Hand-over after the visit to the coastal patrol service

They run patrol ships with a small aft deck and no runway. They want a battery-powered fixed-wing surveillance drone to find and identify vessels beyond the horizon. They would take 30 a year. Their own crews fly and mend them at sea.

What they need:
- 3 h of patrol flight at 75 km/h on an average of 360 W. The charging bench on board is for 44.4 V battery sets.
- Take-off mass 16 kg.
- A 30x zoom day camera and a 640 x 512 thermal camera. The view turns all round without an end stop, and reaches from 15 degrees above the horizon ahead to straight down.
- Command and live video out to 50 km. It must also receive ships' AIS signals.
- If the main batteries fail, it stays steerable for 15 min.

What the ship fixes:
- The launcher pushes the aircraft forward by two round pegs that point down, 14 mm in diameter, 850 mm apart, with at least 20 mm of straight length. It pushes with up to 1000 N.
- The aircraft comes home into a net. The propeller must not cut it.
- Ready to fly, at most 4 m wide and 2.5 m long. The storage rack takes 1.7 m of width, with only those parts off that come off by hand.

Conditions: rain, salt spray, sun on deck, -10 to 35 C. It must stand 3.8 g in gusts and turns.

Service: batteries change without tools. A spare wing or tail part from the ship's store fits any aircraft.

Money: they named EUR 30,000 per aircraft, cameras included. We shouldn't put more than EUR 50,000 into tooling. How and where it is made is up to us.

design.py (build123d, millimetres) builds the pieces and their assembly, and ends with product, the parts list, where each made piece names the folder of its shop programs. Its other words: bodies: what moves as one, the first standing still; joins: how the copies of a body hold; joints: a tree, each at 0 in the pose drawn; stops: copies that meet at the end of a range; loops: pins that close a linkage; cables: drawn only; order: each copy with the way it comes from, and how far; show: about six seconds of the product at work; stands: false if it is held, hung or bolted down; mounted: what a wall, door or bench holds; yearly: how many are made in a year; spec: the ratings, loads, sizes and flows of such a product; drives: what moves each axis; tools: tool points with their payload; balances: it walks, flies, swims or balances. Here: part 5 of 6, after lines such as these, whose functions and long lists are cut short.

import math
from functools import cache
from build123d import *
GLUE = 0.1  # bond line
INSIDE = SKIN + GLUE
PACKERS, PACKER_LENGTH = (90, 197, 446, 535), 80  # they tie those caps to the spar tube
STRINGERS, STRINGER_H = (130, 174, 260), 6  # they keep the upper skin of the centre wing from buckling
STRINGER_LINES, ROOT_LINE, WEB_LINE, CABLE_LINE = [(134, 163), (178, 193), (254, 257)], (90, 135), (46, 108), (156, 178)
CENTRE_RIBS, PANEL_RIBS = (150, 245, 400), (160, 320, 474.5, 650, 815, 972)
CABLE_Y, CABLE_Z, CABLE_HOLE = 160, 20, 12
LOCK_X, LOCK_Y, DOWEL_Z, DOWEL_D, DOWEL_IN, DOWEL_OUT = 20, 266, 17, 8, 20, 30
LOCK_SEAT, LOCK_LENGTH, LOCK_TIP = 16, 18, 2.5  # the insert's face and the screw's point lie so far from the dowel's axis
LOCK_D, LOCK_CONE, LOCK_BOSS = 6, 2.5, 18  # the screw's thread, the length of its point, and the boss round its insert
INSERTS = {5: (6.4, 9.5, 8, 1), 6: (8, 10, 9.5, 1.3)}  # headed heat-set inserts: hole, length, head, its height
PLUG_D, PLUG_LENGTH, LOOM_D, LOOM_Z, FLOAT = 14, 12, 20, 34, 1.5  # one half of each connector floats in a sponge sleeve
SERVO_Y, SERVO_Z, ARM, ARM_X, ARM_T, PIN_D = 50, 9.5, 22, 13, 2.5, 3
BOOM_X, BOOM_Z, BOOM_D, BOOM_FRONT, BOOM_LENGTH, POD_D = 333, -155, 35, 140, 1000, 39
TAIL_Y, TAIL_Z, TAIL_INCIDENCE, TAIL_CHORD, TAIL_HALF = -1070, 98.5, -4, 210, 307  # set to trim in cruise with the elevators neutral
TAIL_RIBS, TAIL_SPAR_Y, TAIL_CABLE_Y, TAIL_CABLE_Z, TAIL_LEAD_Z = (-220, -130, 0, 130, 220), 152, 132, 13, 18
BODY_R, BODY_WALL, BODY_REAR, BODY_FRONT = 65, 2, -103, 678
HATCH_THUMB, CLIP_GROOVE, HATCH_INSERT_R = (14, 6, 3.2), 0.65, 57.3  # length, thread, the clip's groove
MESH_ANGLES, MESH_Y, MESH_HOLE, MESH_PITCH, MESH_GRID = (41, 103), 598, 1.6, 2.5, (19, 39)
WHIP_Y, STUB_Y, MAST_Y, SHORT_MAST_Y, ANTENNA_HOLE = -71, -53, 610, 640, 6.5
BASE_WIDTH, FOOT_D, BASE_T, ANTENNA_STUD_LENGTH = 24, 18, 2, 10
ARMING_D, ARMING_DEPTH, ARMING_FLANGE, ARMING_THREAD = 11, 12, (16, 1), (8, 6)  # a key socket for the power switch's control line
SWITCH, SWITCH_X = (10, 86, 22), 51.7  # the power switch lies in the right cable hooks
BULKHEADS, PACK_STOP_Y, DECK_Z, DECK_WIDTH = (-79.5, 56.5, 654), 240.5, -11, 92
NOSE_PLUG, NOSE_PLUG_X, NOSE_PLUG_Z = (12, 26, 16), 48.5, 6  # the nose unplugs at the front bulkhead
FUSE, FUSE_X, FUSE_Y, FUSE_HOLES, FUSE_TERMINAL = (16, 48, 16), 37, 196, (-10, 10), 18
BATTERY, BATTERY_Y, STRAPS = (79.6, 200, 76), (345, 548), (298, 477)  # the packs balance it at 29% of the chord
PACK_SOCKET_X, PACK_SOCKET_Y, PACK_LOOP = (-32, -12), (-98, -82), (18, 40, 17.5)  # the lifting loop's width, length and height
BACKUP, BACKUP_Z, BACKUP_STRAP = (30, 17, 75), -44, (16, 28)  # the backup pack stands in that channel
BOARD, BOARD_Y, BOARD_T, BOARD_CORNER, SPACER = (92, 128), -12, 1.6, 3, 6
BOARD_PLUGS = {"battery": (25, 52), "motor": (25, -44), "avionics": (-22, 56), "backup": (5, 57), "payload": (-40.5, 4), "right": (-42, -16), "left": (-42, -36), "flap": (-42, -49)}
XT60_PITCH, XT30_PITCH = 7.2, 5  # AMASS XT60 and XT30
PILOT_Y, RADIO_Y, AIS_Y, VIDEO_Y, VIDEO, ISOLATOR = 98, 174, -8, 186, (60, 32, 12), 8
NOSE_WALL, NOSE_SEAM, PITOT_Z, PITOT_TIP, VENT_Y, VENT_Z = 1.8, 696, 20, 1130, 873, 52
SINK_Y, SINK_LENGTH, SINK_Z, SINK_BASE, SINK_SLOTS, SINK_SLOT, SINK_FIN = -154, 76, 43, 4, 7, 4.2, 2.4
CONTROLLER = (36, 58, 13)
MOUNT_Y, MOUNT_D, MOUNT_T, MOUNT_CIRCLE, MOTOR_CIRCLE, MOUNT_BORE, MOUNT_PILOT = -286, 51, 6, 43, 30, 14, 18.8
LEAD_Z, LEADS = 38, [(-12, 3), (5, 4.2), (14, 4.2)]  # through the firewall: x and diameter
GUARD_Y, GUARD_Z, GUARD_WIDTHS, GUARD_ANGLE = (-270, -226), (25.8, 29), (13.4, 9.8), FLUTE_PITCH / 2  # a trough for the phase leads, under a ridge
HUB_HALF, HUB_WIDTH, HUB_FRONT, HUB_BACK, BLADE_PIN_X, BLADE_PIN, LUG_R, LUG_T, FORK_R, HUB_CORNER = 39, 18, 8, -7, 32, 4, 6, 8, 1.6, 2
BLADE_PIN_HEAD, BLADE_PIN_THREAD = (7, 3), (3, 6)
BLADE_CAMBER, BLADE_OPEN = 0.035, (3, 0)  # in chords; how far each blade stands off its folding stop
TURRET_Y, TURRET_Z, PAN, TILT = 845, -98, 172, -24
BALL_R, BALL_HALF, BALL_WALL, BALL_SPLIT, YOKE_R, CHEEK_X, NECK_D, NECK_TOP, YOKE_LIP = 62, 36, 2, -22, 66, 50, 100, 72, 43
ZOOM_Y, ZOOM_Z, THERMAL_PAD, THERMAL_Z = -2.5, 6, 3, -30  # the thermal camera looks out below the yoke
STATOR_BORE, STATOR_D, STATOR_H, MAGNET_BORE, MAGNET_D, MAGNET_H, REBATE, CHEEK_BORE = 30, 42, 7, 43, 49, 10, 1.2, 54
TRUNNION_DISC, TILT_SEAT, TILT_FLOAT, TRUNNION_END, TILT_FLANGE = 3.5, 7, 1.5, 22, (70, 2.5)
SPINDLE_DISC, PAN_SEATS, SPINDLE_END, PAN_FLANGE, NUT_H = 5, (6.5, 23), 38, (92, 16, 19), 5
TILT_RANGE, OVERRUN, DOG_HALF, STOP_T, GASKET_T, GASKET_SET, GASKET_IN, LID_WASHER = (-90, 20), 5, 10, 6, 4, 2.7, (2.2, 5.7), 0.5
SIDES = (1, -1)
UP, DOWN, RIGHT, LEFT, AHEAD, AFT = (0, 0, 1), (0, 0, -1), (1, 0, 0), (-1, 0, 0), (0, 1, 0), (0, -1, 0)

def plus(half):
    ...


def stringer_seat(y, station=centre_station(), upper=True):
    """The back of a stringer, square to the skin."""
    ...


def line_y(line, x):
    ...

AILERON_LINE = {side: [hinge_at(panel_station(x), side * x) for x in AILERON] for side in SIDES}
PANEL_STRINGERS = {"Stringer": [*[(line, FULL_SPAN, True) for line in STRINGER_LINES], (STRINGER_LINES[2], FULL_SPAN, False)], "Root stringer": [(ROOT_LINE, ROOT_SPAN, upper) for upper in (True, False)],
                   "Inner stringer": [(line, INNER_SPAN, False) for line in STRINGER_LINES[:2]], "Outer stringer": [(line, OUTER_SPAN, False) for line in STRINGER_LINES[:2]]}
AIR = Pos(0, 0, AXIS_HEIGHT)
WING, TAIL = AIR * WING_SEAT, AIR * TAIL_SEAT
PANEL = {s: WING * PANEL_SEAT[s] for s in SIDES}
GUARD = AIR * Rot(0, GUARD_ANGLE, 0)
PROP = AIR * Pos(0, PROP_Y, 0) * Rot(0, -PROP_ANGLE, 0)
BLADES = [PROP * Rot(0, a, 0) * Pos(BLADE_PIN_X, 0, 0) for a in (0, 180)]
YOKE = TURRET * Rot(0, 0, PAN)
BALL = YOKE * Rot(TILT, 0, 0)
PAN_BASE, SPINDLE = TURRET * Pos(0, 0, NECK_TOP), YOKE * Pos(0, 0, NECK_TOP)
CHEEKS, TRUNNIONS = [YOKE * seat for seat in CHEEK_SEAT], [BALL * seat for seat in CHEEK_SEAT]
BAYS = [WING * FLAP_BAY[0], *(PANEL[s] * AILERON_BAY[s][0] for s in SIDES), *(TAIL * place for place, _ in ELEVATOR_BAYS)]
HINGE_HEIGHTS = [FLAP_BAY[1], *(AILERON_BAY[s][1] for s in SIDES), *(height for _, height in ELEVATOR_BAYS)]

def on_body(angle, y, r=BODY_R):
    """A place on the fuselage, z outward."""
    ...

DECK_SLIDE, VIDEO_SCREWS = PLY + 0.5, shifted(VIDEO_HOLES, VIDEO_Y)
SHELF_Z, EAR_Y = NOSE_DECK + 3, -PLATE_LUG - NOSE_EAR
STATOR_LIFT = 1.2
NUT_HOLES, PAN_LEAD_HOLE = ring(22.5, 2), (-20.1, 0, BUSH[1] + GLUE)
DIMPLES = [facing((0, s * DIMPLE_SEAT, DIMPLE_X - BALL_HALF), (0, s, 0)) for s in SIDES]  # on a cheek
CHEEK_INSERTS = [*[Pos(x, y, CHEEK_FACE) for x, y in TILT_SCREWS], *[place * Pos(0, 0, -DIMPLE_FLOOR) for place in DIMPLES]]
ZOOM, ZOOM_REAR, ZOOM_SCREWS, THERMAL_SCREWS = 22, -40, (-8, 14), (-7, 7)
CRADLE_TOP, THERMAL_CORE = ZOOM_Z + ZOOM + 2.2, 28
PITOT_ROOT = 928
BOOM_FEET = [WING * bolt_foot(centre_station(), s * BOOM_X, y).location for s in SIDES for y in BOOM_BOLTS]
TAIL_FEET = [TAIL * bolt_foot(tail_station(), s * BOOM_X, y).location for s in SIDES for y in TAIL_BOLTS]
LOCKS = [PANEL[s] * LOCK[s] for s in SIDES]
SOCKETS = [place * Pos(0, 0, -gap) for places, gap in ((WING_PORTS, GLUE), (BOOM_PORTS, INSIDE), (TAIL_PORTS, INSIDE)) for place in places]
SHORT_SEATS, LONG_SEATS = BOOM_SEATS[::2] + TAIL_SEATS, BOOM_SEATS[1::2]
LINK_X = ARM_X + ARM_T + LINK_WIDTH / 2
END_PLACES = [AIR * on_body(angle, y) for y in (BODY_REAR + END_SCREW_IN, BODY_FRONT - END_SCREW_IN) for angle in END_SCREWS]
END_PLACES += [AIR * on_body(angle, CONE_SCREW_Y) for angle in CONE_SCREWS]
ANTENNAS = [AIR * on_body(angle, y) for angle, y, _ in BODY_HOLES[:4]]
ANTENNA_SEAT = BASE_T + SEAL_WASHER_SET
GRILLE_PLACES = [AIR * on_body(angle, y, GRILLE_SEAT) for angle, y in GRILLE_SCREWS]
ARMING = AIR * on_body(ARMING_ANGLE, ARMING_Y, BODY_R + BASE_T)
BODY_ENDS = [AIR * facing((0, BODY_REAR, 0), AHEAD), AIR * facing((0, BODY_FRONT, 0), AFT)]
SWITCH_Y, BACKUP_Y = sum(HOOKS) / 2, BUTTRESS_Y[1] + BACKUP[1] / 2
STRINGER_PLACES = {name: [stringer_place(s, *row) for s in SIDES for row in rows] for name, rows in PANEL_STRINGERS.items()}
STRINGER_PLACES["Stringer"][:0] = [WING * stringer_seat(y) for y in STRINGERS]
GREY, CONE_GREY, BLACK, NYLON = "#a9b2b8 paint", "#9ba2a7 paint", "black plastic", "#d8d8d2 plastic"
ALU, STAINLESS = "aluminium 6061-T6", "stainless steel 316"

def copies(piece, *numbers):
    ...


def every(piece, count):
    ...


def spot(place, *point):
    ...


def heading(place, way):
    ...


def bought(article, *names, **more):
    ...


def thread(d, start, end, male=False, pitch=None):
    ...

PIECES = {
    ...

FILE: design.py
    **bought("shoulder screw 4 f9 x 18, M3 x 6, hardened martensitic stainless", "Blade pin", material="stainless steel 420", finish="stainless steel", grams=2.9,
             threads=[thread(BLADE_PIN_THREAD[0], (0, 0, -HUB_WIDTH), (0, 0, -HUB_WIDTH - BLADE_PIN_THREAD[1]), True)]),
    **bought("NYLON M2.5", "Lid sealing washer"),
    **bought("rubber isolator 8 x 8, M3 studs", "Isolator", finish="black rubber", grams=2, threads=[thread(3, (0, 0, 0), (0, 0, -6), True), thread(3, (0, 0, ISOLATOR), (0, 0, ISOLATOR + 4), True)]),
    **bought("hexagon spacer M3 x 6, male and female", "Board spacer", material="brass C360", finish="nickel", grams=1, threads=[thread(3, (0, 0, 0), (0, 0, -6), True), thread(3, (0, 0, SPACER), (0, 0, SPACER - 5))]),
    **bought("captive knurled thumb screw M4 x 14, stainless, with locking patch", "Hatch thumb screw", material=STAINLESS, finish="#3c4044 paint", grams=3, threads=[thread(4, (0, 0, HATCH_THUMB[1] - HATCH_THUMB[0]), (0, 0, -HATCH_THUMB[0]), True)]),
    **bought("flanged wing screw M6 x 18, cone point, stainless, nylon head 34, with locking patch", "Wing lock screw", finish=BLACK, grams=11, threads=[thread(LOCK_D, (0, 0, 0), (0, 0, LOCK_CONE - LOCK_LENGTH), True)]),
    **bought("ORING 116x2.5", "Body O-ring", material="silicone"),
    **bought("ORING 97x2.5", "Turret O-ring", material="silicone"),
    **bought("BEARING 6803", "Pan bearing outer ring", "Pan bearing inner ring", material="stainless steel 440C"),
    **bought("BEARING 6800", "Tilt bearing outer ring", "Tilt bearing inner ring", material="stainless steel 440C"),
    **bought("INSERT M2.5x4", "Cheek insert", "Ball insert"),
    **bought("INSERT M3x5", "Tray insert", "Post insert", "Spigot insert", "Trunnion insert"),
    **bought("INSERT M4x6", "Hatch insert", "Deck insert"),
    **{name: {"bought": f"knurled heat-set insert M{d} x {INSERTS[d][1]:g}, headed, for a hole of {INSERTS[d][0]:g}", "material": "brass C360", "finish": "brass", "grams": grams, "threads": [thread(d, (0, 0, 0), (0, 0, -INSERTS[d][1]))]}
       for name, d, grams in (("Boom insert", 5, 1.4), ("Saddle insert", 6, 2.3), ("Lock insert", LOCK_D, 2.3))},
    **{name: {"bought": article, "material": STAINLESS, "finish": "stainless steel"} for article, *names in (
        ("ISO7380 M2.5x6", "Zoom screw", "Thermal screw", "Cheek screw"), ("ISO7380 M2.5x12", "Lid screw"), ("ISO7380 M3x6", "Tray screw", "Board screw"),
        ("ISO7380 M3x8", "Receiver screw", "Controller screw", "Radio screw", "Deck screw", "Cooler screw", "Spigot screw"), ("ISO7380 M3x10", "Mount screw, thread lock"), ("ISO4762 M2.5x18", "Sink screw"), ("ISO4762 M3x10", "Yoke screw"),
        ("ISO4762 M4x12", "Spinner screw, thread lock"), ("ISO4762 M4x20", "Turret screw"), ("ISO4762 M4x10", "Plate screw"), ("ISO4762 M6x50", "Wing bolt"), ("ISO10642 M3x8", "Trunnion screw", "Fuse screw", "Video screw"), ("ISO10642 M4x12", "Motor screw, thread lock"),
        ("ISO4026 M4x5", "Hub set screw"), ("TAPPING 2.2x6.5", "Servo screw", "Cover screw", "Grille screw"), ("ISO4032 M3", "Spacer nut", "Isolator nut"), ("ISO4035 M6x0.75", "Antenna nut"), ("ISO7040 M8", "Hub lock nut"),
        ("ISO7380 M3x12", "Link screw"), ("ISO10511 M3", "Link nut", "Blade nut"), ("DIN6799 3.2", "Hatch clip")) for name in names},
    **bought("ISO7380 M2.5x6", "Dimple screw", material=STAINLESS, finish="#2a2d30 paint"),
    **bought("ISO10642 M5x40", "Boom bolt", material=STAINLESS, finish="#2a2d30 paint"),
    **bought("ISO10642 M5x50", "Long boom bolt", material=STAINLESS, finish="#2a2d30 paint"),
}

PANEL_RIB_NAMES = [f"{word} panel rib" for word in ("First", "Second", "Third", "Fourth", "Fifth", "Sixth")]
HANDS = [(1, 1, "Right"), (2, -1, "Left")]
# name, skin, ribs, hinge strip, its spar, the skin round its servo, range (trailing edge down is positive)
SURFACES = [("flap", "Flap-1", every("Flap rib", 3) + every("Notch liner", 2), "Flap hinge-1", "Flap spar-1", "Centre wing lower skin-1", [0, 30]),
            *[(f"{hand.lower()} aileron", f"{hand} aileron-1", [f"Aileron outer rib-{n}", f"{hand} horn rib-1", f"Aileron inner rib-{n}"], f"Aileron hinge-{n}", f"Aileron spar-{n}", f"{hand} wing lower skin-1", [-20, 20]) for n, _, hand in HANDS],
            *[(f"{hand.lower()} elevator", f"Elevator-{n}", copies("Elevator rib", 3 * n - 2, 3 * n - 1, 3 * n), f"Elevator hinge-{n}", "Elevator spar-1", "Tailplane lower skin-1", [-25, 25]) for n, _, hand in HANDS]]

BODIES = {"airframe": ["Fuselage tube-1"],
          "propeller": ["Motor rotor-1", "Propeller hub-1", "Hub set screw-1", "Hub lock nut-1", "Spinner-1", "Spinner screw, thread lock-1", *every("Blade pin", 2), *every("Blade nut", 2)],
          "right blade": ["Propeller blade-1"], "left blade": ["Propeller blade-2"],
          "turret yoke": ["Turret yoke-1", "Pan spindle-1", "Pan nut-1", "Pan encoder ring-1", "Slip ring rotor-1", "Turret motor rotor-1", "Turret motor stator-2", "Lead grommet-2", "Tilt encoder head-1", "Tilt stop-1", *every("Pan bearing inner ring", 2),
                          *every("Yoke screw", 4), *every("Cheek insert", 10), *every("Tilt housing", 2), *every("Tilt bearing outer ring", 2), *every("Cheek cap", 2), *every("Cheek screw", 6),
                          *every("Dimple screw", 4), *every("Cap gasket", 2), *copies("Lip seal", 2, 3), "Tilt wave spring-1", "Tilt spacer-1", "Trim weight-1"],
          "camera ball": ["Camera ball-1", "Ball lid-1", "Camera cradle-1", "Zoom camera-1", "Thermal camera-1", "Inertial unit-1", "Day window-1", "Thermal window-1", "Turret motor rotor-2", "Tilt encoder ring-1",
                          *every("Tilt trunnion", 2), *every("Tilt bearing inner ring", 2), *every("Trunnion screw", 6), *every("Trunnion insert", 6), *every("Ball insert", 4), *every("Lid screw", 4),
                          *every("Zoom screw", 2), *every("Thermal screw", 2), "Tilt dog-1", "Lid gasket-1", *every("Lid sealing washer", 4), "Vent plug-2", "Desiccant pack-1", "Ball weight-1"]}
BLADE_RANGES = [[-swing, 90 - swing] for swing in BLADE_OPEN]
JOINTS = [{"name": "propeller", "type": "hinge", "on": "airframe", "moves": "propeller", "at": spot(PROP, 0, 0, 0), "axis": list(AHEAD)},
          *[{"name": f"{hand.lower()} blade", "type": "hinge", "on": "propeller", "moves": f"{hand.lower()} blade", "at": spot(BLADES[n - 1], 0, 0, 0), "axis": heading(BLADES[n - 1], UP), "range": BLADE_RANGES[n - 1], "holds_by": "load", "lifted": True} for n, _, hand in HANDS],
          {"name": "turret pan", "type": "hinge", "on": "airframe", "moves": "turret yoke", "at": spot(PAN_BASE, 0, 0, PAN_FLANGE[1]), "axis": list(UP)},
          {"name": "turret tilt", "type": "hinge", "on": "turret yoke", "moves": "camera ball", "at": spot(YOKE, 0, 0, 0), "axis": heading(YOKE, RIGHT), "range": [end - TILT for end in TILT_RANGE]}]
# The autopilot holds the motor to 34 A, which is its peak of 2.3 N m; the servos are rated at the hinge, where the horn gives a little more
DRIVES = [{"joint": "propeller", "by": ["Motor stator-1", "Motor rotor-1"], "rated": 1.6, "peak": 2.3, "speed": 34000},
          {"joint": "turret pan", "by": ["Turret motor stator-1", "Turret motor rotor-1"], "rated": 0.15, "peak": 0.3, "speed": 100},
          {"joint": "turret tilt", "by": ["Turret motor stator-2", "Turret motor rotor-2"], "rated": 0.15, "peak": 0.3, "speed": 100}]
LOOPS = []
for n, ((name, skin, ribs, strip, _, _, travel), place, height) in enumerate(zip(SURFACES, BAYS, HINGE_HEIGHTS), 1):
    axis = heading(place, RIGHT)
    BODIES[name] = [skin, *ribs, f"Horn-{n}", *[f"Link {word}-{2 * n}" for word in ("ball", "screw", "nut")]]
    BODIES[f"{name} arm"] = [f"Servo arm-{n}", *[f"Link {word}-{2 * n - 1}" for word in ("ball", "screw", "nut")]]
    BODIES[f"{name} rod"] = [f"Pushrod-{n}"]
    JOINTS += [{"name": name, "type": "hinge", "on": "airframe", "moves": name, "at": spot(place, 0, 0, height), "axis": axis, "range": travel, "flexes": strip},
               {"name": f"{name} servo", "type": "hinge", "on": "airframe", "moves": f"{name} arm", "at": spot(place, ARM_X, SERVO_Y, SERVO_Z), "axis": axis},
               {"name": f"{name} link", "type": "hinge", "on": f"{name} arm", "moves": f"{name} rod", "at": spot(place, LINK_X, SERVO_Y, SERVO_Z - ARM), "axis": axis}]
    LOOPS.append({"between": [f"{name} rod", name], "at": spot(place, LINK_X, 0, SERVO_Z - ARM), "axis": axis})
    DRIVES.append({"joint": name, "by": [f"Servo-{n}", f"Servo arm-{n}"], "rated": 1, "peak": 2, "speed": 300})


def joined(kind, host, *others):
    return [[other, host, kind] for other in others]


CENTRE_FRAME = [*every("Centre rib", 6), *every("Flap bay rib", 2), *every("Root hardpoint", 2), *every("Boom hardpoint", 2)]
TAIL_HARDPOINTS = ["Tail hardpoint-1", "Left tail hardpoint-1"]
TAIL_FRAME = [*every("Tail rib", 5), *every("Tail end rib", 2), *TAIL_HARDPOINTS]
CENTRE_STRIPS = every("Centre cap", 2) + every("Stringer", len(STRINGERS))


def panel_stringers(n):
    """Those of the right or the left panel: copy, place, span, and whether it lies under the upper skin."""
    found = []
    for name, rows in PANEL_STRINGERS.items():
        places = STRINGER_PLACES[name]
        first = len(places) - (3 - n) * len(rows)
        found += [(f"{name}-{k + 1}", places[k], span, upper) for k, (_, span, upper) in enumerate(rows, first)]
    return found


# The pan nut's "glue" is thread lock, put on once it has set the bearings' preload; receiver, airspeed sensor, power switch and inertial unit stick on tape
# The power deck has no join to the fuselage: its tabs and the squeezed buffer hold it
JOINS = [
    *joined("glue", "Fuselage tube-1", *every("Hatch frame", 2), *every("Longeron", 2), "Bulkhead-1", "Front bulkhead-1", *every("Cable hook", 4), "Battery stop-1", "Vent frame-1", "Antenna base-1", *every("Antenna foot", 2),
            "Wing saddle-1", *every("Tray cradle", 2), "Arming seat-1", "Cooler seat-1", *every("Seal liner", 2)),
    *joined("glue", "Hatch gasket-1", *every("Hatch frame", 2)), *joined("glue", "Vent frame-1", *every("Vent grille", 2)), *[[f"Vent membrane-{n}", f"Vent grille-{n}", "glue"] for n in (1, 2)], *joined("glue", "Front bulkhead-1", *every("Nose connector", 2)),
    *joined("glue", "Battery stop-1", "Pack buffer-1"), *joined("glue", "Cooler seat-1", "Avionics cooler-1"), *joined("tie", "Backup strap-1", "Backup battery-1", "Wing saddle-1"),
    *joined("glue", "Rear bulkhead-1", "Power deck-1", "Deck buffer-1"), *joined("glue", "Wing saddle-1", "Battery stop-1", "Loom sleeve-1"), *joined("glue", "Loom sleeve-1", "Loom plug-1"),
    *[[f"Joint socket-{n}", f"Socket sleeve-{n}", "glue"] for n in range(1, 7)],
    *joined("glue", "Arming seat-1", "Arming socket-1"), *joined("glue", "Power switch-1", *every("Cable hook", 2)), *joined("glue", "Battery tray-1", "Battery pad-1"),
    *joined("press", "Wing saddle-1", *every("Saddle insert", 4), *every("Tray insert", 2), *every("Post insert", 2)),
    *joined("press", "Cone ring-1", *every("Spigot insert", 6), *every("Spigot insert", 16)[12:]), *joined("glue", "Cone ring-1", "Firewall grommet-1"), *joined("glue", "Tail cone-1", "Heat sink-1", "Scoop-1", "Lead guard-1"),
    *joined("press", "Nose-1", *every("Spigot insert", 12)[6:]), *joined("press", "Turret plate-1", *every("Deck insert", 6)), *joined("glue", "Nose-1", "Vent plug-1", "Pitot probe-1", "Satellite receiver-1", "Airspeed sensor-1"),
    *joined("glue", "Turret boot-1", "Turret plate-1", "Pan housing-1"),
    *joined("glue", "Pan housing-1", "Turret motor stator-1", "Pan cap-1", "Pan shroud-1", "Lead grommet-1"), *joined("glue", "Pan shroud-1", "Lip seal-1"), *joined("press", "Pan housing-1", *every("Pan bearing outer ring", 2)), *joined("glue", "Pan cap-1", "Pan encoder head-1", "Slip ring body-1"),
    *joined("glue", "Pan spindle-1", "Turret motor rotor-1", "Pan nut-1", "Pan encoder ring-1", "Slip ring rotor-1", *every("Pan bearing inner ring", 2)),
    *joined("press", "Turret yoke-1", *every("Cheek insert", 10)), *joined("glue", "Turret yoke-1", *copies("Lip seal", 2, 3), *every("Cap gasket", 2)),
    *joined("glue", "Tilt housing-1", "Turret motor stator-2", "Lead grommet-2"), *joined("glue", "Tilt housing-2", "Tilt encoder head-1", "Tilt stop-1", "Trim weight-1", "Tilt bearing outer ring-2"),
    *joined("glue", "Tilt trunnion-1", "Turret motor rotor-2"), *joined("glue", "Tilt trunnion-2", "Tilt encoder ring-1", "Tilt dog-1"), *joined("glue", "Ball lid-1", "Vent plug-2"), *joined("glue", "Zoom camera-1", "Desiccant pack-1", "Ball weight-1"),
    *joined("press", "Camera ball-1", *every("Trunnion insert", 6), *every("Ball insert", 4)), *joined("glue", "Camera ball-1", "Day window-1", "Thermal window-1"), *joined("glue", "Camera cradle-1", "Inertial unit-1"),
    *joined("glue", "Centre wing skin-1", *CENTRE_FRAME, *CENTRE_STRIPS, "Centre web-1", "Right joint rib-1", "Left joint rib-1"), *joined("glue", "Centre wing skin-1", "Centre wing lower skin-1"),
    *joined("glue", "Centre wing lower skin-1", *CENTRE_FRAME, "Spar tube-1", "Centre web-1", "Flap spar-1", "Loom seat-1", "Loom socket-1", "Right joint rib-1", "Left joint rib-1"), *joined("glue", "Loom seat-1", "Loom socket-1"),
    *joined("glue", "Spar tube-1", *CENTRE_FRAME, "Centre web-1", *every("Wing joiner", 2), "Right joint rib-1", "Left joint rib-1"), *joined("glue", "Centre cap-1", "Centre web-1", "Centre cap-2"),
    *[join for host in ("Spar tube-1", *every("Centre cap", 2)) for join in joined("glue", host, *every("Cap packer", 2 * len(PACKERS)))],
    *[join for skin in ("Tailplane skin-1", "Tailplane lower skin-1") for join in joined("glue", skin, *TAIL_FRAME, "Tail spar-1", "Elevator spar-1")],
    *joined("glue", "Tailplane skin-1", "Tailplane lower skin-1"), *joined("glue", "Tail spar-1", *TAIL_FRAME),
]
for n, side, hand in HANDS:
    ribs = [f"{rib}-{n}" for rib in PANEL_RIB_NAMES]
    for name, _, span, upper in panel_stringers(n):
        JOINS += joined("glue", name, f"{hand} wing skin-1" if upper else f"{hand} wing lower skin-1", *[rib for rib, x in zip(ribs, PANEL_RIBS) if span[0] < x < span[1]])
    JOINS += [*joined("glue", f"Trailing web-{n}", f"{hand} wing skin-1", f"{hand} wing lower skin-1", *ribs[:2]),
              *joined("glue", f"{hand} wing skin-1", *ribs, f"Main spar-{n}", f"Front spar-{n}", f"{hand} root rib-1", f"Tip rib-{n}"), *joined("glue", f"{hand} wing skin-1", f"{hand} wing lower skin-1"),
              *joined("glue", f"{hand} wing lower skin-1", *ribs, f"Main spar-{n}", f"Front spar-{n}", f"Aileron spar-{n}", f"Joiner socket-{n}", f"{hand} root rib-1", f"Tip rib-{n}"),
              *joined("glue", f"Root hardpoint-{n}", *copies("Root bush", 2 * n - 1, 2 * n)),
              *joined("glue", f"Main spar-{n}", *ribs, f"Joiner socket-{n}", *copies("Spar cap", 2 * n - 1, 2 * n)),
              *joined("glue", f"{hand} joint rib-1", f"Wing dowel-{n}", f"Socket sleeve-{n}"),
              *joined("glue", f"{hand} root rib-1", f"Joint plug-{n}", f"Joiner socket-{n}"), *joined("press", f"{hand} root rib-1", f"Lock insert-{n}"),
              *joined("glue", f"Boom hardpoint-{n}", f"Socket sleeve-{n + 2}"), *joined("glue", f"Pylon-{n}", f"Boom-{n}", f"Joint plug-{n + 2}"), *joined("glue", f"Fin-{n}", f"Boom-{n}", f"Joint plug-{n + 4}"),
              *joined("glue", TAIL_HARDPOINTS[n - 1], f"Socket sleeve-{n + 4}"),
              *joined("press", f"Pylon-{n}", *copies("Boom insert", 2 * n - 1, 2 * n)), *joined("press", f"Fin-{n}", *copies("Boom insert", 2 * n + 3, 2 * n + 4)),
              *joined("press", f"Hatch frame-{n}", f"Hatch insert-{n}"), *joined("glue", f"Battery-{n}", f"Pack buffer-{n + 1}"), *joined("press", f"Tray cradle-{n}", *copies("Tray insert", 2 * n + 1, 2 * n + 2)),
              *joined("tie", f"Battery-{n}", f"Battery strap-{n}"), *joined("tie", "Battery tray-1", f"Battery strap-{n}"),
              *joined("press", f"Tilt trunnion-{n}", f"Tilt bearing inner ring-{n}")]
for n, (_, skin, ribs, strip, spar_copy, fixed, _) in enumerate(SURFACES, 1):
    JOINS += [*joined("glue", skin, *ribs, f"Horn-{n}", strip), *joined("glue", spar_copy, strip, f"Servo frame-{n}"), *joined("glue", fixed, f"Servo frame-{n}")]


def put(names, place=None, way=UP, travel=30):
    names = [names] if isinstance(names, str) else list(names)
    return {"put": names} if place is None else {"put": names, "from": heading(place, way), "travel": travel}


def led(name, *moves):
    return {"put": [name], "path": [list(move) for move in moves]}


def group(name, steps, place=None, way=UP, travel=30):
    return [{"group": name, "steps": steps}, put("@" + name, place, way, travel)]


def control_steps(n, place, ribs):
    """Hinges a control surface and connects its servo."""
    name, skin, _, strip, *_ = SURFACES[n - 1]
    bay_place = BAYS[n - 1]
    return [put(strip, bay_place, AFT, 120), *group(name + " assembly", [put(skin), *ribs, put(f"Horn-{n}", place, DOWN, 20)], place, AFT, 120),
            put([f"Servo-{n}", f"Servo arm-{n}"], bay_place, DOWN, 40), put(copies("Servo screw", 2 * n - 1, 2 * n), bay_place, DOWN, 20),
            put(f"Servo cover-{n}", bay_place, DOWN, 30), put(copies("Cover screw", *range(4 * n - 3, 4 * n + 1)), bay_place, DOWN, 20),
            put([f"Pushrod-{n}", *copies("Link ball", 2 * n - 1, 2 * n)], bay_place, RIGHT, 15), put(copies("Link screw", 2 * n - 1, 2 * n), bay_place, RIGHT, 20), put(copies("Link nut", 2 * n - 1, 2 * n), bay_place, LEFT, 12)]


def socket_steps(n):
    return group(f"floating socket {n}", [put(f"Joint socket-{n}"), put(f"Socket sleeve-{n}", SOCKETS[n - 1], DOWN, 15)], SOCKETS[n - 1], UP, 25)


def panel_steps(n, side, hand):
    place, back = PANEL[side], (-side, 0, 0)
    ribs = [put(rib, place, Vector(AILERON_LINE[side][0] - AILERON_LINE[side][1]).normalized(), travel) for rib, travel in zip(SURFACES[n][2], (700, 120, 20))]
    return [put(f"Main spar-{n}"), put(copies("Spar cap", 2 * n - 1, 2 * n), place, AHEAD), put(f"Joiner socket-{n}", place, AFT), put([f"{rib}-{n}" for rib in PANEL_RIB_NAMES], place, UP, 50), put([f"Front spar-{n}", f"Trailing web-{n}"], place, DOWN, 40),
            *[put(name, seat, UP, 15) for name, seat, *_ in panel_stringers(n)],
            *group(f"{hand} root", [put(f"{hand} root rib-1"), put(f"Lock insert-{n}", LOCKS[n - 1], UP, 15), put(f"Joint plug-{n}", place, back, 25)], place, back, 50),
            put(f"Aileron spar-{n}", place, DOWN, 30), put(f"Servo frame-{n + 1}", place, DOWN, 30), put(f"{hand} wing lower skin-1", place, DOWN, 40), put(f"Tip rib-{n}", place, UP, 30),
            put(f"{hand} wing skin-1", place, UP, 60), *control_steps(n + 1, place, ribs)]


def boom_steps(n):
    return [put(f"Pylon-{n}"), *[put(f"Boom insert-{k}", BOOM_FEET[k - 1], UP, 20) for k in (2 * n - 1, 2 * n)], put(f"Joint plug-{n + 2}", WING, UP, 25), put(f"Boom-{n}", AIR, AFT, 100),
            put(f"Fin-{n}", AIR, AFT, 120), put(f"Joint plug-{n + 4}", TAIL, UP, 25), *[put(f"Boom insert-{k + 4}", TAIL_FEET[k - 1], UP, 20) for k in (2 * n - 1, 2 * n)]]


CENTRE_STEPS = [put("Spar tube-1"), put("Centre web-1", WING, AHEAD), put(CENTRE_FRAME, WING, UP, 50), put("Loom seat-1", WING, DOWN, 15),
                put(every("Cap packer", 2 * len(PACKERS)), WING, UP, 20), *[put(f"Centre cap-{k}", WING, UP, 15) for k in (1, 2)],
                *[put(f"Stringer-{k}", WING * stringer_seat(y), UP, 15) for k, y in enumerate(STRINGERS, 1)], *socket_steps(3), *socket_steps(4), put("Flap spar-1", WING, AFT, 100), put("Servo frame-1", WING, DOWN, 30),
                put("Centre wing lower skin-1", WING, DOWN, 40), put("Centre wing skin-1", WING, UP, 60), put("Loom socket-1", WING, UP, 40), put(every("Root bush", 4), WING, DOWN, 50),
                *[step for n, s, hand in HANDS for step in (put(f"{hand} joint rib-1", WING, (s, 0, 0), 40), put(f"Wing dowel-{n}", PANEL[s], (s, 0, 0), 40), *socket_steps(n), put(f"Wing joiner-{n}", WING, (s, 0, 0), 200))],
                put(every("Launch peg", 2), WING, DOWN, 30),
                *control_steps(1, WING, [put("Flap rib-1", WING, RIGHT, 420), put("Notch liner-1", WING, RIGHT, 200), put("Notch liner-2", WING, LEFT, 200), put("Flap rib-2", WING, LEFT, 20), put("Flap rib-3", WING, RIGHT, 20)])]
TAIL_STEPS = [put("Tail spar-1"), put(TAIL_FRAME, TAIL, UP, 40), put("Elevator spar-1", TAIL, AFT, 70), put(copies("Servo frame", 4, 5), TAIL, DOWN), *socket_steps(5), *socket_steps(6),
              put("Tailplane lower skin-1", TAIL, DOWN), put("Tailplane skin-1", TAIL, UP, 40),
              *[step for n, s, _ in HANDS for step in control_steps(n + 3, TAIL, [put(f"Elevator rib-{3 * n - 2}", TAIL, (-s, 0, 0), 110), put(f"Elevator rib-{3 * n - 1}", TAIL, LEFT, 15), put(f"Elevator rib-{3 * n}", TAIL, RIGHT, 15)])]]
RING_STEPS = [put("Cone ring-1"), *[put(f"Spigot insert-{k + 1}", END_PLACES[k], UP, 15) for k in (*range(6), *range(12, 16))], put("Firewall grommet-1", AIR, AHEAD)]
CONE_STEPS = [put("Tail cone-1"), led("Lead guard-1", heading(GUARD, (0, 0, -10)), (0, 180, 0)),
              *group("motor", [put(["Motor stator-1", "Motor rotor-1"]), put("Motor mount-1", AIR, AFT, 60), put(every("Motor screw, thread lock", 4), AIR, AFT, 60)], AIR, AHEAD, 250),
              put("Motor flange-1", AIR, AFT, 50), put(every("Mount spring washer", 4), AIR, AFT, 50), put(every("Mount screw, thread lock", 4), AIR, AFT, 50),
              *group("cooled controller", [put("Heat sink-1"), put("Thermal pad-1", AIR, DOWN), put("Motor controller-1", AIR, DOWN), put(every("Sink screw", 2), AIR, DOWN)], AIR, UP, 50), put("Scoop-1", AIR, DOWN),
              *group("firewall", RING_STEPS, AIR, AHEAD), *[put(f"Spigot screw-{k + 1}", END_PLACES[k], UP, 15) for k in range(12, 16)], {"put": ["Body O-ring-1"], "in_place": "opened"}]

PAN_STEPS = [put("Pan housing-1"), put("Lead grommet-1", AIR, UP, 15), put("Turret motor stator-1", AIR, DOWN, 15), put(["Pan bearing outer ring-1", "Pan bearing inner ring-1"], AIR, DOWN, 15), put(["Pan bearing outer ring-2", "Pan bearing inner ring-2"], AIR, UP, 15),
             *group("sealed shroud", [put("Pan shroud-1"), put("Lip seal-1", AIR, DOWN, 10)], AIR, DOWN, 20),
             *group("spindle", [put("Pan spindle-1"), put("Turret motor rotor-1", AIR, UP, 40)], AIR, DOWN, 45), put("Pan nut-1", AIR, UP, 20),
             put(["Pan encoder ring-1", "Pan encoder head-1"], AIR, UP, 15), put("Pan cap-1", AIR, UP, 30), put(["Slip ring body-1", "Slip ring rotor-1"], AIR, UP, 50),
             put(every("Turret damper", 4), AIR, DOWN, 25), put(every("Damper sleeve", 4), AIR, DOWN, 25), put(copies("Turret damper", 5, 6, 7, 8), AIR, UP, 25), put("Turret boot-1", AIR, UP, 35),
             *group("plate", [put("Turret plate-1"), put(every("Deck insert", 4), AIR, DOWN, 12), put(copies("Deck insert", 5, 6), AIR, AFT, 12)], AIR, UP, 30), put(every("Turret screw", 4), AIR, DOWN, 30),
             {"put": ["Turret O-ring-1"], "in_place": "opened"}]
BALL_STEPS = [put("Camera ball-1"), put(["Day window-1", "Thermal window-1"], BALL, AHEAD, 30), put(every("Ball insert", 4), BALL, AFT, 15),
              *[put(copies("Trunnion insert", 3 * n - 2, 3 * n - 1, 3 * n), TRUNNIONS[n - 1], UP, 12) for n in (1, 2)],
              *group("cameras", [put("Camera cradle-1"), put("Zoom camera-1", BALL, AHEAD, 80), put(every("Zoom screw", 2), BALL, UP, 25), put("Thermal camera-1", BALL, DOWN, 30),
                                 put(every("Thermal screw", 2), BALL, AFT, 30), put("Inertial unit-1", BALL, UP, 25), put(["Desiccant pack-1", "Ball weight-1"], BALL, AFT, 15)], BALL, AFT, 90),
              put("Lid gasket-1", BALL, AFT, 30), put("Ball lid-1", BALL, AFT, 40), put("Vent plug-2", BALL, AFT, 12), put(every("Lid sealing washer", 4), BALL, AFT, 30), put(every("Lid screw", 4), BALL, AFT, 45)]


def cheek_steps(n):
    """The bearing is pressed on by its inner ring on the bench; the housing then slides over it."""
    place, three = CHEEKS[n - 1], range(3 * n - 2, 3 * n + 1)
    trunnion = [put(f"Tilt trunnion-{n}"), put([f"Tilt bearing outer ring-{n}", f"Tilt bearing inner ring-{n}"], place, UP, 20), put("Turret motor rotor-2" if n == 1 else "Tilt dog-1", place, UP, 25)]
    if n == 1:
        housing = [put("Tilt wave spring-1", place, UP, 15), *group("tilt motor housing", [put("Tilt housing-1"), put("Lead grommet-2", place, UP, 10), put("Turret motor stator-2", place, DOWN, 12)], place, UP, 25)]
    else:
        housing = [put("Tilt spacer-1", place, UP, 15), *group("tilt stop housing", [put("Tilt housing-2"), put("Tilt stop-1", place, DOWN, 12), put("Trim weight-1", place, UP, 10)], place, UP, 25),
                   put(["Tilt encoder ring-1", "Tilt encoder head-1"], place, UP, 12)]
    return [*group(f"trunnion {n}", trunnion, place, UP, 25), put(copies("Trunnion screw", *three), place, UP, 30), *housing, put(copies("Cheek screw", *three), place, UP, 20),
            put(f"Cap gasket-{n}", place, UP, 15), put(f"Cheek cap-{n}", place, UP, 35), *[put(f"Dimple screw-{k}", place * seat, UP, 20) for k, seat in enumerate(DIMPLES, 2 * n - 1)]]


YOKE_STEPS = [put("Turret yoke-1"), *[step for n in (1, 2) for step in (*[put(f"Cheek insert-{k}", CHEEKS[n - 1] * mouth, UP, 15) for k, mouth in enumerate(CHEEK_INSERTS, 5 * n - 4)],
                                                                     led(f"Lip seal-{n + 1}", heading(CHEEKS[n - 1], (0, 0, -8)), (0, 0, -100)))]]
TURRET_STEPS = [*PAN_STEPS, *group("yoke", YOKE_STEPS, AIR, DOWN, 40), put(every("Yoke screw", 4), AIR, DOWN, 140), *group("ball", BALL_STEPS, AIR, DOWN, 130), *cheek_steps(1), *cheek_steps(2)]
NOSE_STEPS = [put("Nose-1"), *[put(f"Spigot insert-{k + 1}", END_PLACES[k], UP, 15) for k in range(6, 12)], put("Pitot probe-1", AIR, AHEAD, 50), put("Vent plug-1", AIR, UP, 15),
              put("Airspeed sensor-1", AIR, AFT, 150), put("Satellite receiver-1", AIR, AFT, 110), *group("turret", TURRET_STEPS, AIR, DOWN, 90), put(every("Plate screw", 2), AIR, AFT, 200),
              {"put": ["Body O-ring-2"], "in_place": "opened"}]
AVIONICS_STEPS = [put("Avionics deck-1"), put("Turret controller-1", AIR, DOWN), put(every("Controller screw", 2), AIR), *group("isolated autopilot", [put("Autopilot-1"), put(every("Isolator", 4), AIR, DOWN)], AIR),
                  put(every("Isolator nut", 4), AIR, DOWN), put("Video processor-1", AIR, DOWN), put(every("Video screw", 2), AIR),
                  put(["Radio-1", "Main fuse-1", "Motor fuse-1"], AIR), put(every("Radio screw", 4) + every("Fuse screw", 4), AIR, DOWN)]
HATCH_STEPS = [put("Hatch-1"), put(every("Hatch sealing washer", 2), AIR, UP, 10), put(every("Hatch thumb screw", 2), AIR, UP, 20), put(every("Hatch clip", 2), AIR, LEFT, 8)]
ORDER = [put("Fuselage tube-1"),
         *group("saddle", [put("Wing saddle-1"), put(every("Saddle insert", 4), WING, DOWN, 30), put(every("Tray insert", 2) + every("Post insert", 2), AIR, UP, 12), put("Loom sleeve-1", WING, DOWN, 25), put("Loom plug-1", WING, DOWN, 25)], AIR, UP, 140),
         put("Bulkhead-1", AIR, AFT, 180), *group("padded stop", [put("Battery stop-1"), put("Pack buffer-1", AIR, AHEAD)], AIR, AHEAD, 450),
         *[step for n, s, _ in HANDS for step in group(f"hatch frame {n}", [put(f"Hatch frame-{n}"), put(f"Hatch insert-{n}", AIR, UP, 12)], AIR, (0, s, 0), 420)],
         put("Antenna base-1", AIR, UP, 20), *[put(f"Antenna foot-{k}", ANTENNAS[k - 1], UP, 20) for k in (1, 2)], *[put(f"Antenna sealing washer-{k}", place, UP, 10) for k, place in enumerate(ANTENNAS, 1)],
         *[put(name, place, UP, 20) for name, place in zip(("Whip antenna-1", "Stub antenna-1", "Mast antenna-1", "Stub antenna-2"), ANTENNAS)],
         *[led(f"Antenna nut-{k + 1}", heading(ANTENNAS[k], (0, 0, -12)), (0, -70 if k < 2 else 90, 0)) for k in range(4)],
         *group("power tray", [put("Power deck-1"), put("AIS receiver-1", AIR, DOWN), put(every("Receiver screw", 2), AIR), put(every("Board spacer", 4), AIR), put(every("Spacer nut", 4), AIR, DOWN),
                               put("Power board-1", AIR), put(every("Board screw", 4), AIR), put("Rear bulkhead-1", AIR, AFT), put("Deck buffer-1", AIR, AFT)], AIR, AFT, 180),
         *group("battery bay", [put("Battery tray-1"), *[step for n in (1, 2) for step in group(f"cradle {n}", [put(f"Tray cradle-{n}"), put(copies("Tray insert", 2 * n + 1, 2 * n + 2), AIR, UP, 12)], AIR, DOWN)],
                                put(copies("Tray screw", 3, 4, 5, 6), AIR), put("Battery pad-1", AIR)], AIR, AHEAD, 450),
         put(every("Tray screw", 2), AIR, UP, 130), put(every("Longeron", 2), AIR, AHEAD, 640), put("Arming seat-1", ARMING), put("Arming socket-1", ARMING),
         *group("nose bulkhead", [put("Front bulkhead-1"), put(every("Nose connector", 2), AIR, AHEAD)], AIR, AHEAD, 40), *[put(f"Seal liner-{k}", place, DOWN) for k, place in enumerate(BODY_ENDS, 1)],
         *group("vent", [put("Vent frame-1"), *[put(f"{name}-{n}", AIR * on_body(angle, 0), DOWN, 10) for n, angle in enumerate(MESH_ANGLES, 1) for name in ("Vent grille", "Vent membrane")]], GRILLE_PLACES[0]), put(every("Grille screw", 3), GRILLE_PLACES[0], UP, 15),
         *[led(f"Cable hook-{k}", (-17 * s, 0, 0), (0, 0, 100)) for n, s, _ in HANDS for k in (2 * n - 1, 2 * n)], led("Power switch-1", (0, 90, 0), (-25, 0, 0), (0, 0, 100)),
         put("Cooler seat-1", AIR, LEFT), put("Avionics cooler-1", AIR, LEFT, 45), put("Cooler pad-1", AIR, UP, 90),
         {"group": "avionics tray", "steps": AVIONICS_STEPS}, led("@avionics tray", (0, DECK_SLIDE, 0), (0, 0, 110)), put(every("Deck screw", 2) + every("Cooler screw", 2), AIR, UP, 90),
         *group("power unit", CONE_STEPS, AIR, AFT, 40), *group("nose unit", NOSE_STEPS, AIR, AHEAD, 40), *[put(f"Spigot screw-{k + 1}", END_PLACES[k], UP, 15) for k in range(12)],
         *group("centre wing", CENTRE_STEPS, WING, DOWN, 60), put(every("Wing bolt", 4), WING, DOWN, 65),
         *[step for n, _, hand in HANDS for step in group(f"{hand} boom", boom_steps(n), WING, DOWN, 30)], *group("tailplane", TAIL_STEPS, TAIL, UP, 30),
         *[put(f"Disc spring-{k}", place, UP, 15) for k, place in enumerate(SHORT_SEATS + LONG_SEATS, 1)], put(every("Long load washer", 2), LONG_SEATS[0], UP, 50), put(every("Long boom bolt", 2), LONG_SEATS[0], UP, 65),
         *[put(f"{name}-{k + 1}", place, UP, 55) for k, place in enumerate(SHORT_SEATS) for name in ("Load washer", "Boom bolt")],
         *[step for n, s, hand in HANDS for step in (*group(f"{hand} panel", panel_steps(n, s, hand), PANEL[s], (s, 0, 0), 180), put(f"Wing lock screw-{n}", LOCKS[n - 1], UP, 30))],
         *[{"group": f"pack {n}", "steps": [put(f"Battery-{n}"), put(f"Pack buffer-{n + 1}", AIR, AHEAD)]} for n in (1, 2)], led("@pack 2", (0, -190, 0), (0, 0, 130)), put("@pack 1", AIR, UP, 130),
         put("Backup battery-1", AIR, UP, 120), {"put": [*every("Battery strap", 2), "Backup strap-1"], "in_place": "tied"}, put("Hatch gasket-1", AIR), *group("hatch", HATCH_STEPS, AIR),
         put("Propeller hub-1", AIR, AFT, 40), put("Hub set screw-1", PROP, UP, 15), put("Hub lock nut-1", AIR, AFT, 20), put("Spinner-1", AIR, AFT, 45), put("Spinner screw, thread lock-1", AIR, AFT, 60),
         *[step for n, place in enumerate(BLADES, 1) for step in (put(f"Propeller blade-{n}", place, RIGHT, 20), put(f"Blade pin-{n}", place, UP, 30), put(f"Blade nut-{n}", place, DOWN, 12))], put("Arming plug-1", ARMING, UP, 20)]


BEND = 3.3  # least radius of a lead, in diameters


def via(place, *points, body="airframe"):
    return [(body, (place * Pos(point)).position) for point in points]


def route(radius, corners):
    """Straight runs with rounded corners: body, point and direction at each stop."""
    ways = [(b - a).normalized() for (_, a), (_, b) in zip(corners, corners[1:])]
    stops = [(*corners[0], ways[0])]
    for (body, corner), before, after in zip(corners[1:], ways, ways[1:]):
        setback = radius * math.tan(math.radians(before.get_angle(after)) / 2)
        stops += [(body, corner - before * setback, before), (body, corner + after * setback, after)]
    stops.append((*corners[-1], ways[-1]))
    return [stop for stop, last in zip(stops, [None, *stops]) if not last or (stop[1] - last[1]).length > 0.3]


def cable(d, finish, stops):
    return {"d": d, "finish": finish, "through": [[body, [round(v, 2) for v in point], [round(v, 4) for v in way]] for body, point, way in stops]}


def lead(d, finish, corners):
    return cable(d, finish, route(BEND * d, corners))


def cores(d, finishes, corners):
    """A core of each finish, side by side in a bundle of diameter d."""
    share = math.sin(math.pi / len(finishes))
    core = math.floor(10 * d * share / (1 + share)) / 10
    stops = route(BEND * core + d / 2, corners)
    across = [Plane((0, 0, 0), z_dir=stops[0][2]).x_dir * (d - core) / 2]
    for (_, _, before), (_, _, after) in zip(stops, stops[1:]):
        across.append(across[-1] - (before + after) * across[-1].dot(after) / (1 + before.dot(after)))
    turns = [2 * math.pi * k / len(finishes) for k in range(len(finishes))]
    return [cable(core, finish, [(body, point + side * math.cos(turn) + way.cross(side) * math.sin(turn), way) for (body, point, way), side in zip(stops, across)]) for finish, turn in zip(finishes, turns)]


def plug(name, dx=0, dy=0):
    """The mouth of a socket on the power board."""
    x, y = BOARD_PLUGS[name]
    return x + dx, BOARD_Y + y + dy, DECK_Z + SPACER + BOARD_T + {"battery": 10.5, "motor": 10.5, "backup": 10.5, "payload": 10}.get(name, 7)


def raised(point, z):
    return (*point[:2], z)


SERVO_PAIRS = [plug("right", 0, 2.5), plug("right", 0, -2.5), plug("left", 0, 2.5), plug("left", 0, -2.5), plug("flap")]


def wing_feed(lane):
    """One servo's supply: from the board and under the decks to the plug in the saddle, in one of five lanes from -2 to 2."""
    start, x = SERVO_PAIRS[lane + 2], 3.2 * lane
    return via(AIR, start, raised(start, 13), (-55.2, start[1], 13), (-55.2, start[1], -19), (x, 35, -45.5)) + via(WING, (x, CABLE_Y, LOOM_Z + PLUG_LENGTH + 8), (x, CABLE_Y, LOOM_Z + PLUG_LENGTH))


def from_socket(side, dy, z, reach):
    """Out of the side of the wing's socket, and along the holes in the ribs."""
    return via(WING, (side * math.sqrt((LOOM_D / 2) ** 2 - dy ** 2), CABLE_Y + dy, z), (side * reach, CABLE_Y + dy, z))


def servo_entry(place, side):
    """Into the side of a servo, from its +x or its -x."""
    face = ARM_X - 3 if side > 0 else -17
    return via(place, (face + side * 14, SERVO_Y + 19, 14.5), (face, SERVO_Y + 19, 14.5))


def aileron_leads(side, place):
    inner = from_socket(side, -2, 18.5, 520) + via(PANEL[side], (side * -45, CABLE_Y, DOWEL_Z), (side * -(PLUG_LENGTH + GLUE), CABLE_Y, DOWEL_Z))
    outer = via(PANEL[side], (side * PLUG_LENGTH, CABLE_Y, DOWEL_Z), (side * 40, CABLE_Y, DOWEL_Z), *[(side * x, line_y(CABLE_LINE, x), z) for x, z in ((140, 17), (490, 15))]) + servo_entry(place, -side)
    return cores(3, THREE_CORE, inner) + cores(3, THREE_CORE, outer)


def elevator_leads(side, place):
    x, port = side * BOOM_X, CABLE_Y + 2
    inner = from_socket(side, 2, 23, BOOM_X) + via(WING, (x, port, INSIDE + PLUG_LENGTH))
    outer = via(WING, (x, CABLE_Y, -PLUG_LENGTH), (x, CABLE_Y, -61)) + via(AIR, (x, 100, BOOM_Z), (x, -880, BOOM_Z)) + via(TAIL, (x, TAIL_CABLE_Y, -40), (x, TAIL_CABLE_Y, -PLUG_LENGTH))
    last = via(TAIL, *[(side * at, TAIL_CABLE_Y, z) for at, z in ((BOOM_X, PLUG_LENGTH + INSIDE), (BOOM_X, TAIL_LEAD_Z), (BOOM_X - 13, TAIL_LEAD_Z), (TAIL_HALF + 4, TAIL_CABLE_Z + 1), (122, TAIL_CABLE_Z))]) + servo_entry(place, side)
    return [core for run in (inner, outer, last) for core in cores(3, THREE_CORE, run)]


LANE_X, HOOK_X = 49, -51  # beside the packs
NOSE_IN, NOSE_OUT = (BULKHEADS[2] + y for y in plus(NOSE_PLUG[2] / 2))


def turret_feed(x, y, z, start=PILOT_Y + 21):
    """From under the deck, up behind the cooler's tongue and along the left side of the packs, to the nose's connector."""
    return via(AIR, (x, start, -20), (x, y, -20), (HOOK_X - 1, y, -20), (HOOK_X - 1, y, z), (HOOK_X, NOSE_IN, z))


def in_nose(x, z, *points):
    return via(AIR, (x, NOSE_OUT, z), (x, NOSE_OUT + 16, z), *points)


def cheek_feed(side, y):
    """From the slip ring, over the yoke and out through a tilt housing."""
    x, run = side * 1.2, math.copysign(1.1, y)
    return via(YOKE, (x, run, NECK_TOP + 4), (x, run, NECK_TOP - 4.3), (side * 33, run, NECK_TOP - 4.3), (side * 44.5, y, 52), (side * 44.5, y, 36), (side * 57, y, 25), body="turret yoke")


def into_ball(side, *ends):
    return via(YOKE, (side * 62.6, side * 1.5, 11), (side * 62.6, 0, 0), body="turret yoke") + via(BALL, (side * 45, 0, 0), *ends, body="camera ball")


POWER, RETURN, SIGNAL, COAX = "red rubber", "black rubber", "#e8e4d8 rubber", "#b07a4a rubber"
TWO_CORE, THREE_CORE, FOUR_CORE, PHASES = (POWER, RETURN), (POWER, RETURN, SIGNAL), (POWER, RETURN, SIGNAL, SIGNAL), (RETURN,) * 3
PLUS, MINUS = ({name: plug(name, side * XT60_PITCH / 2) for name in ("battery", "motor")} for side in (-1, 1))
FUSE_IN, FUSE_OUT = ((-FUSE_X, FUSE_Y + side * FUSE_TERMINAL, DECK_Z + FUSE[2]) for side in SIDES)
SWITCH_ENDS, SWITCH_RETURN = [SWITCH_Y + y for y in plus(SWITCH[1] / 2)], plug("battery", XT60_PITCH / 2 + 3)
PACK_PLUGS = [y + PACK_SOCKET_Y[0] for y in BATTERY_Y]
CONTROLLER_ENDS = [SINK_Y + y for y in plus(CONTROLLER[1] / 2)]
STUD_END = BODY_R + ANTENNA_SEAT - ANTENNA_STUD_LENGTH
# Rails
#   motor branch: a 40 A fuse of its own, for overloads; a short trips the packs' protection first, and the backup pack takes over
#   control bus: the main packs or the 14.8 V backup pack, whichever is higher, through two diodes on the power board; the backup keeps servos, autopilot and backup receiver alive for half an hour
#   7.4 V 5 A, three times (right aileron and elevator; left aileron and elevator; flap), and 5 V 3 A: four fused converters on the control bus
#   12 V 5 A: a fused converter on the main packs alone, with a fuse each for turret and radio, on a latching Micro-Fit header that no servo plug fits
# Loads
#   propeller motor: motor controller, three phase leads; its supply runs through the motor fuse and the power switch, which is off unless the arming plug closes its key loop; throttle lead from the autopilot
#   five servos with their encoders, 2.4 A each at peak: a fused pair each from the board and pulses from the autopilot, through the sockets at the saddle and at the wing, boom and tailplane joints
#   pan motor and pan encoder: turret controller, one lead each, through the nose's connector
#   tilt motor, tilt encoder, inertial unit and the cameras' supply: turret controller, through the nose's connector and the slip ring
#   video processor: both cameras' video through the slip ring, 12 V and pointing data from the turret controller
#   autopilot: 5 V with current and voltage; it feeds and reads the satellite receiver, the airspeed sensor and the AIS receiver
#   radio: 12 V, data from the autopilot, encoded video from the video processor, coaxial leads to the two front antennas
#   AIS receiver: coaxial leads to the whip and to the stub below
# Each lead ends in a keyed plug and has slack to be unplugged, neither of them drawn; a lead drawn as one cord holds all its cores
CABLES = [
    lead(4.2, POWER, via(AIR, (-22, PACK_PLUGS[0], 45), (-22, 240, 45), raised(FUSE_IN, 40), FUSE_IN)),
    lead(4.2, POWER, via(AIR, FUSE_OUT, raised(FUSE_OUT, 38.5), (15, 140, 38.5), (15, 58, 38.5), raised(PLUS["battery"], 38.5), PLUS["battery"])),
    lead(4.2, RETURN, via(AIR, (-17, PACK_PLUGS[1], 45), (-17, 435, 45), (21, 380, 45), (21, 58, 45), raised(MINUS["battery"], 43), MINUS["battery"])),
    lead(4.2, POWER, via(AIR, (-27, BATTERY_Y[0] + PACK_SOCKET_Y[1], 45), (-27, PACK_PLUGS[1], 45))),
    lead(4.2, POWER, via(AIR, PLUS["motor"], raised(PLUS["motor"], 26), (LANE_X, -20, 12), (LANE_X, 20, -7), (LANE_X, 138, -7), (FUSE_X, 164, -3), (FUSE_X, FUSE_Y - FUSE[1] / 2, -3))),
    lead(4.2, POWER, via(AIR, (FUSE_X, FUSE_Y + FUSE[1] / 2, -3), (FUSE_X, 225, -3), (LANE_X, 240, -7), (LANE_X, SWITCH_ENDS[0], -7))),
    lead(1.6, RETURN, via(AIR, (SWITCH_X, SWITCH_ENDS[0], -2), (SWITCH_X, 68, -2), (SWITCH_X, 44, 8), (SWITCH_X - 6, 40, 17), raised(SWITCH_RETURN, 17), SWITCH_RETURN)),
    *cores(2.5, TWO_CORE, via(AIR, (SWITCH_X, SWITCH_ENDS[1], -5), (SWITCH_X, 440, -5)) + via(ARMING, *[(0, -y, 4 - ARMING_DEPTH) for y in (25, ARMING_D / 2)])),
    *[lead(1.8, finish, via(AIR, (x, BACKUP_Y, BACKUP_Z + BACKUP[2] + 4), (x, BACKUP_Y, 44), raised(plug("backup", x), 44), plug("backup", x))) for x, finish in zip(plus(XT30_PITCH / 2), (POWER, RETURN))],
    lead(4.2, POWER, via(AIR, (53.6, SWITCH_ENDS[0], -7), (53.6, 44, -7), (53.6, 10, 20), (LEADS[1][0], -40, LEAD_Z), (LEADS[1][0], CONTROLLER_ENDS[1], LEAD_Z))),
    lead(4.2, RETURN, via(AIR, MINUS["motor"], raised(MINUS["motor"], 38), (LEADS[2][0], -76, LEAD_Z), (LEADS[2][0], CONTROLLER_ENDS[1], LEAD_Z))),
    *[lead(2.8, RETURN, via(GUARD, (x, CONTROLLER_ENDS[0], 35), (x, -200, 35), (x, GUARD_Y[1], GUARD_Z[1] + 2.8), (x, GUARD_Y[0] - 3, GUARD_Z[0] + 2.6), (x, MOUNT_Y + 8.5, 21.8))) for x in (-3.2, 0, 3.2)],
    lead(3, SIGNAL, via(AIR, (-29, PILOT_Y + 16, 15), (-29, PILOT_Y + 16, 40), (-16, 70, 40), (LEADS[0][0], -60, LEAD_Z), (LEADS[0][0], CONTROLLER_ENDS[1], LEAD_Z))),
    *cores(3, FOUR_CORE, via(AIR, plug("avionics"), raised(plug("avionics"), 17), (-22, 60, 17), (-29, 72, 27), (-29, PILOT_Y - 16, 27), (-29, PILOT_Y - 16, 15))),
    lead(3, SIGNAL, via(AIR, (-37, PILOT_Y + 12, 2), (-54, PILOT_Y + 12, 2), (-52, PILOT_Y + 16, -29)) + via(WING, *[(0, CABLE_Y + 4.5, LOOM_Z + PLUG_LENGTH + z) for z in (18, 0)])),  # the servos' pulses
    *cores(3, TWO_CORE, via(AIR, plug("payload", 0, 2.5), raised(plug("payload", 0, 2.5), 16), (-47, 20, 11), (-47, 140, 11), (-47, RADIO_Y - 24, -3), (-28, RADIO_Y - 24, -3))),
    *cores(3, TWO_CORE, via(AIR, plug("payload", 0, -2.5), raised(plug("payload", 0, -2.5), 20), (-52, 10, 11), (-52, 70, 11), (-52, PILOT_Y - 12, -20), (-21, PILOT_Y - 12, -20))),
    *cores(3, FOUR_CORE, via(AIR, (-21, 10, -22), (-50, 10, -22), (-48, 36, -6), (-48, 72, -6), (-48, PILOT_Y - 6, 2), (-37, PILOT_Y - 6, 2))),
    lead(2.5, COAX, via(AIR, (21, -25, -22), (52, -25, -22), (52, -66, 14), (0, WHIP_Y, 28), (0, WHIP_Y, STUD_END))),
    lead(2.5, COAX, via(AIR, (0, -39, -22), (0, STUB_Y, -22), (0, STUB_Y, -STUD_END))),
    *[lead(2.5, COAX, via(AIR, (0, start, DECK_Z + 16), (0, start, 26), (x, start + 30, 22), (x, y - 50, 22), (-44.5, y - 25, 38), (-32, y - 8, 46.5), (0, y, 46.5), (0, y, STUD_END)))
      for start, x, y in ((RADIO_Y + 32, -48.3, MAST_Y), (RADIO_Y + 22, -51.2, SHORT_MAST_Y))],
    lead(3, SIGNAL, via(AIR, (-29, PILOT_Y + 8, 15), (-29, PILOT_Y + 8, 32), (0, RADIO_Y - 28, 32), (0, RADIO_Y - 28, DECK_Z + 16))),
    lead(3, SIGNAL, via(AIR, (37, PILOT_Y, 4), (58, PILOT_Y, 4), (57, PILOT_Y - 6, -18), (21, PILOT_Y - 6, -20))),
    lead(3, SIGNAL, via(AIR, (15, PILOT_Y + 21, -20), (15, VIDEO_Y - VIDEO[1] / 2, -20))),
    lead(3, SIGNAL, via(AIR, (VIDEO[0] / 2, VIDEO_Y - 10, -20), (58.5, VIDEO_Y - 10, -20), (58.5, RADIO_Y - 24, 3), (28, RADIO_Y - 24, 3))),
    *[core for z, y, height in ((13, 16, 27), (17, 8, 34)) for core in cores(3, FOUR_CORE, via(AIR, (LANE_X, NOSE_IN, z), (LANE_X, 147 + z, z), (29, 131, height), (29, PILOT_Y + y, height), (29, PILOT_Y + y, 15)))],
    *cores(3, FOUR_CORE, in_nose(LANE_X, 9, (12, 704, SHELF_Z + 7), (12, 718, SHELF_Z + 7))),
    *cores(3, FOUR_CORE, in_nose(LANE_X, 14, (27, 720, SHELF_Z + 5), (27, 778, SHELF_Z + 5), (11, 778, SHELF_Z + 5))),
    *cores(6, ("clear silicone",) * 2, via(AIR, (0, PITOT_ROOT, PITOT_Z), (0, 900, PITOT_Z), (24, 865, 17), (24, 825, 14), (5, 806, SHELF_Z + 6), (5, 791, SHELF_Z + 6))),  # pitot and static hoses
    lead(4, RETURN, turret_feed(-14, 133, 12)), *cores(2.5, PHASES, turret_feed(-7, 139, 6)), *cores(2, FOUR_CORE, turret_feed(0, 143, 1)),
    lead(2.5, COAX, turret_feed(-18, 147, -4, VIDEO_Y - VIDEO[1] / 2)),
    lead(4, RETURN, in_nose(HOOK_X, 12, (-26, 730, 28), (-26, 790, 34), (0, TURRET_Y - 3, 34), (0, TURRET_Y - 3, 18))),
    lead(2.5, COAX, in_nose(HOOK_X, -4, (-44, 730, 0), (-40, 790, 22), (-24, TURRET_Y, 30), (0, TURRET_Y + 4, 30), (0, TURRET_Y + 4, 18))),
    *cores(2.5, PHASES, in_nose(HOOK_X, 6, (-30, 730, 16), (-26, 810, 16), (PAN_LEAD_HOLE[0], TURRET_Y, 14)) + via(PAN_BASE, (*PAN_LEAD_HOLE[:2], SPINDLE_DISC + STATOR_LIFT + STATOR_H))),
    *cores(2, FOUR_CORE, in_nose(HOOK_X, 1, (-34, 730, 7), (-26, 795, 9.5), (0, 812, 9.5), (0, TURRET_Y - 16, 9.5))),
    *cores(1.6, PHASES, cheek_feed(1, 4.5) + via(CHEEKS[0], (0, -17, 22.5), (-10, -17.3, 22.5), (-10, -17.3, TRUNNION_DISC + STATOR_LIFT + STATOR_H), body="turret yoke")),
    *cores(1.6, FOUR_CORE, cheek_feed(-1, 4.5) + via(YOKE, (-57, 12, 18), (-54, 8, 11.5), body="turret yoke")),
    lead(1.8, COAX, cheek_feed(1, -4.5) + into_ball(1, (ZOOM, 0, 0))),
    lead(1.8, COAX, cheek_feed(-1, -4.5) + into_ball(-1, (-26.6, 0, 0), (-26.6, 0, THERMAL_Z), (-10.5, 0, THERMAL_Z))),
    lead(1.2, SIGNAL, via(BALL, (ZOOM, 3, ZOOM_Z + 9), (27, 3, ZOOM_Z + 9), (27, 3, CRADLE_TOP + 2), (21, 3, CRADLE_TOP + 2), body="camera ball")),
    *[core for lane in range(-2, 3) for core in cores(3, TWO_CORE, wing_feed(lane))],
    *cores(3, THREE_CORE, from_socket(1, -2.5, 22.6, 36) + servo_entry(BAYS[0], -1)),
    *[core for n, side, _ in HANDS for core in aileron_leads(side, BAYS[n]) + elevator_leads(side, BAYS[n + 2])],
]
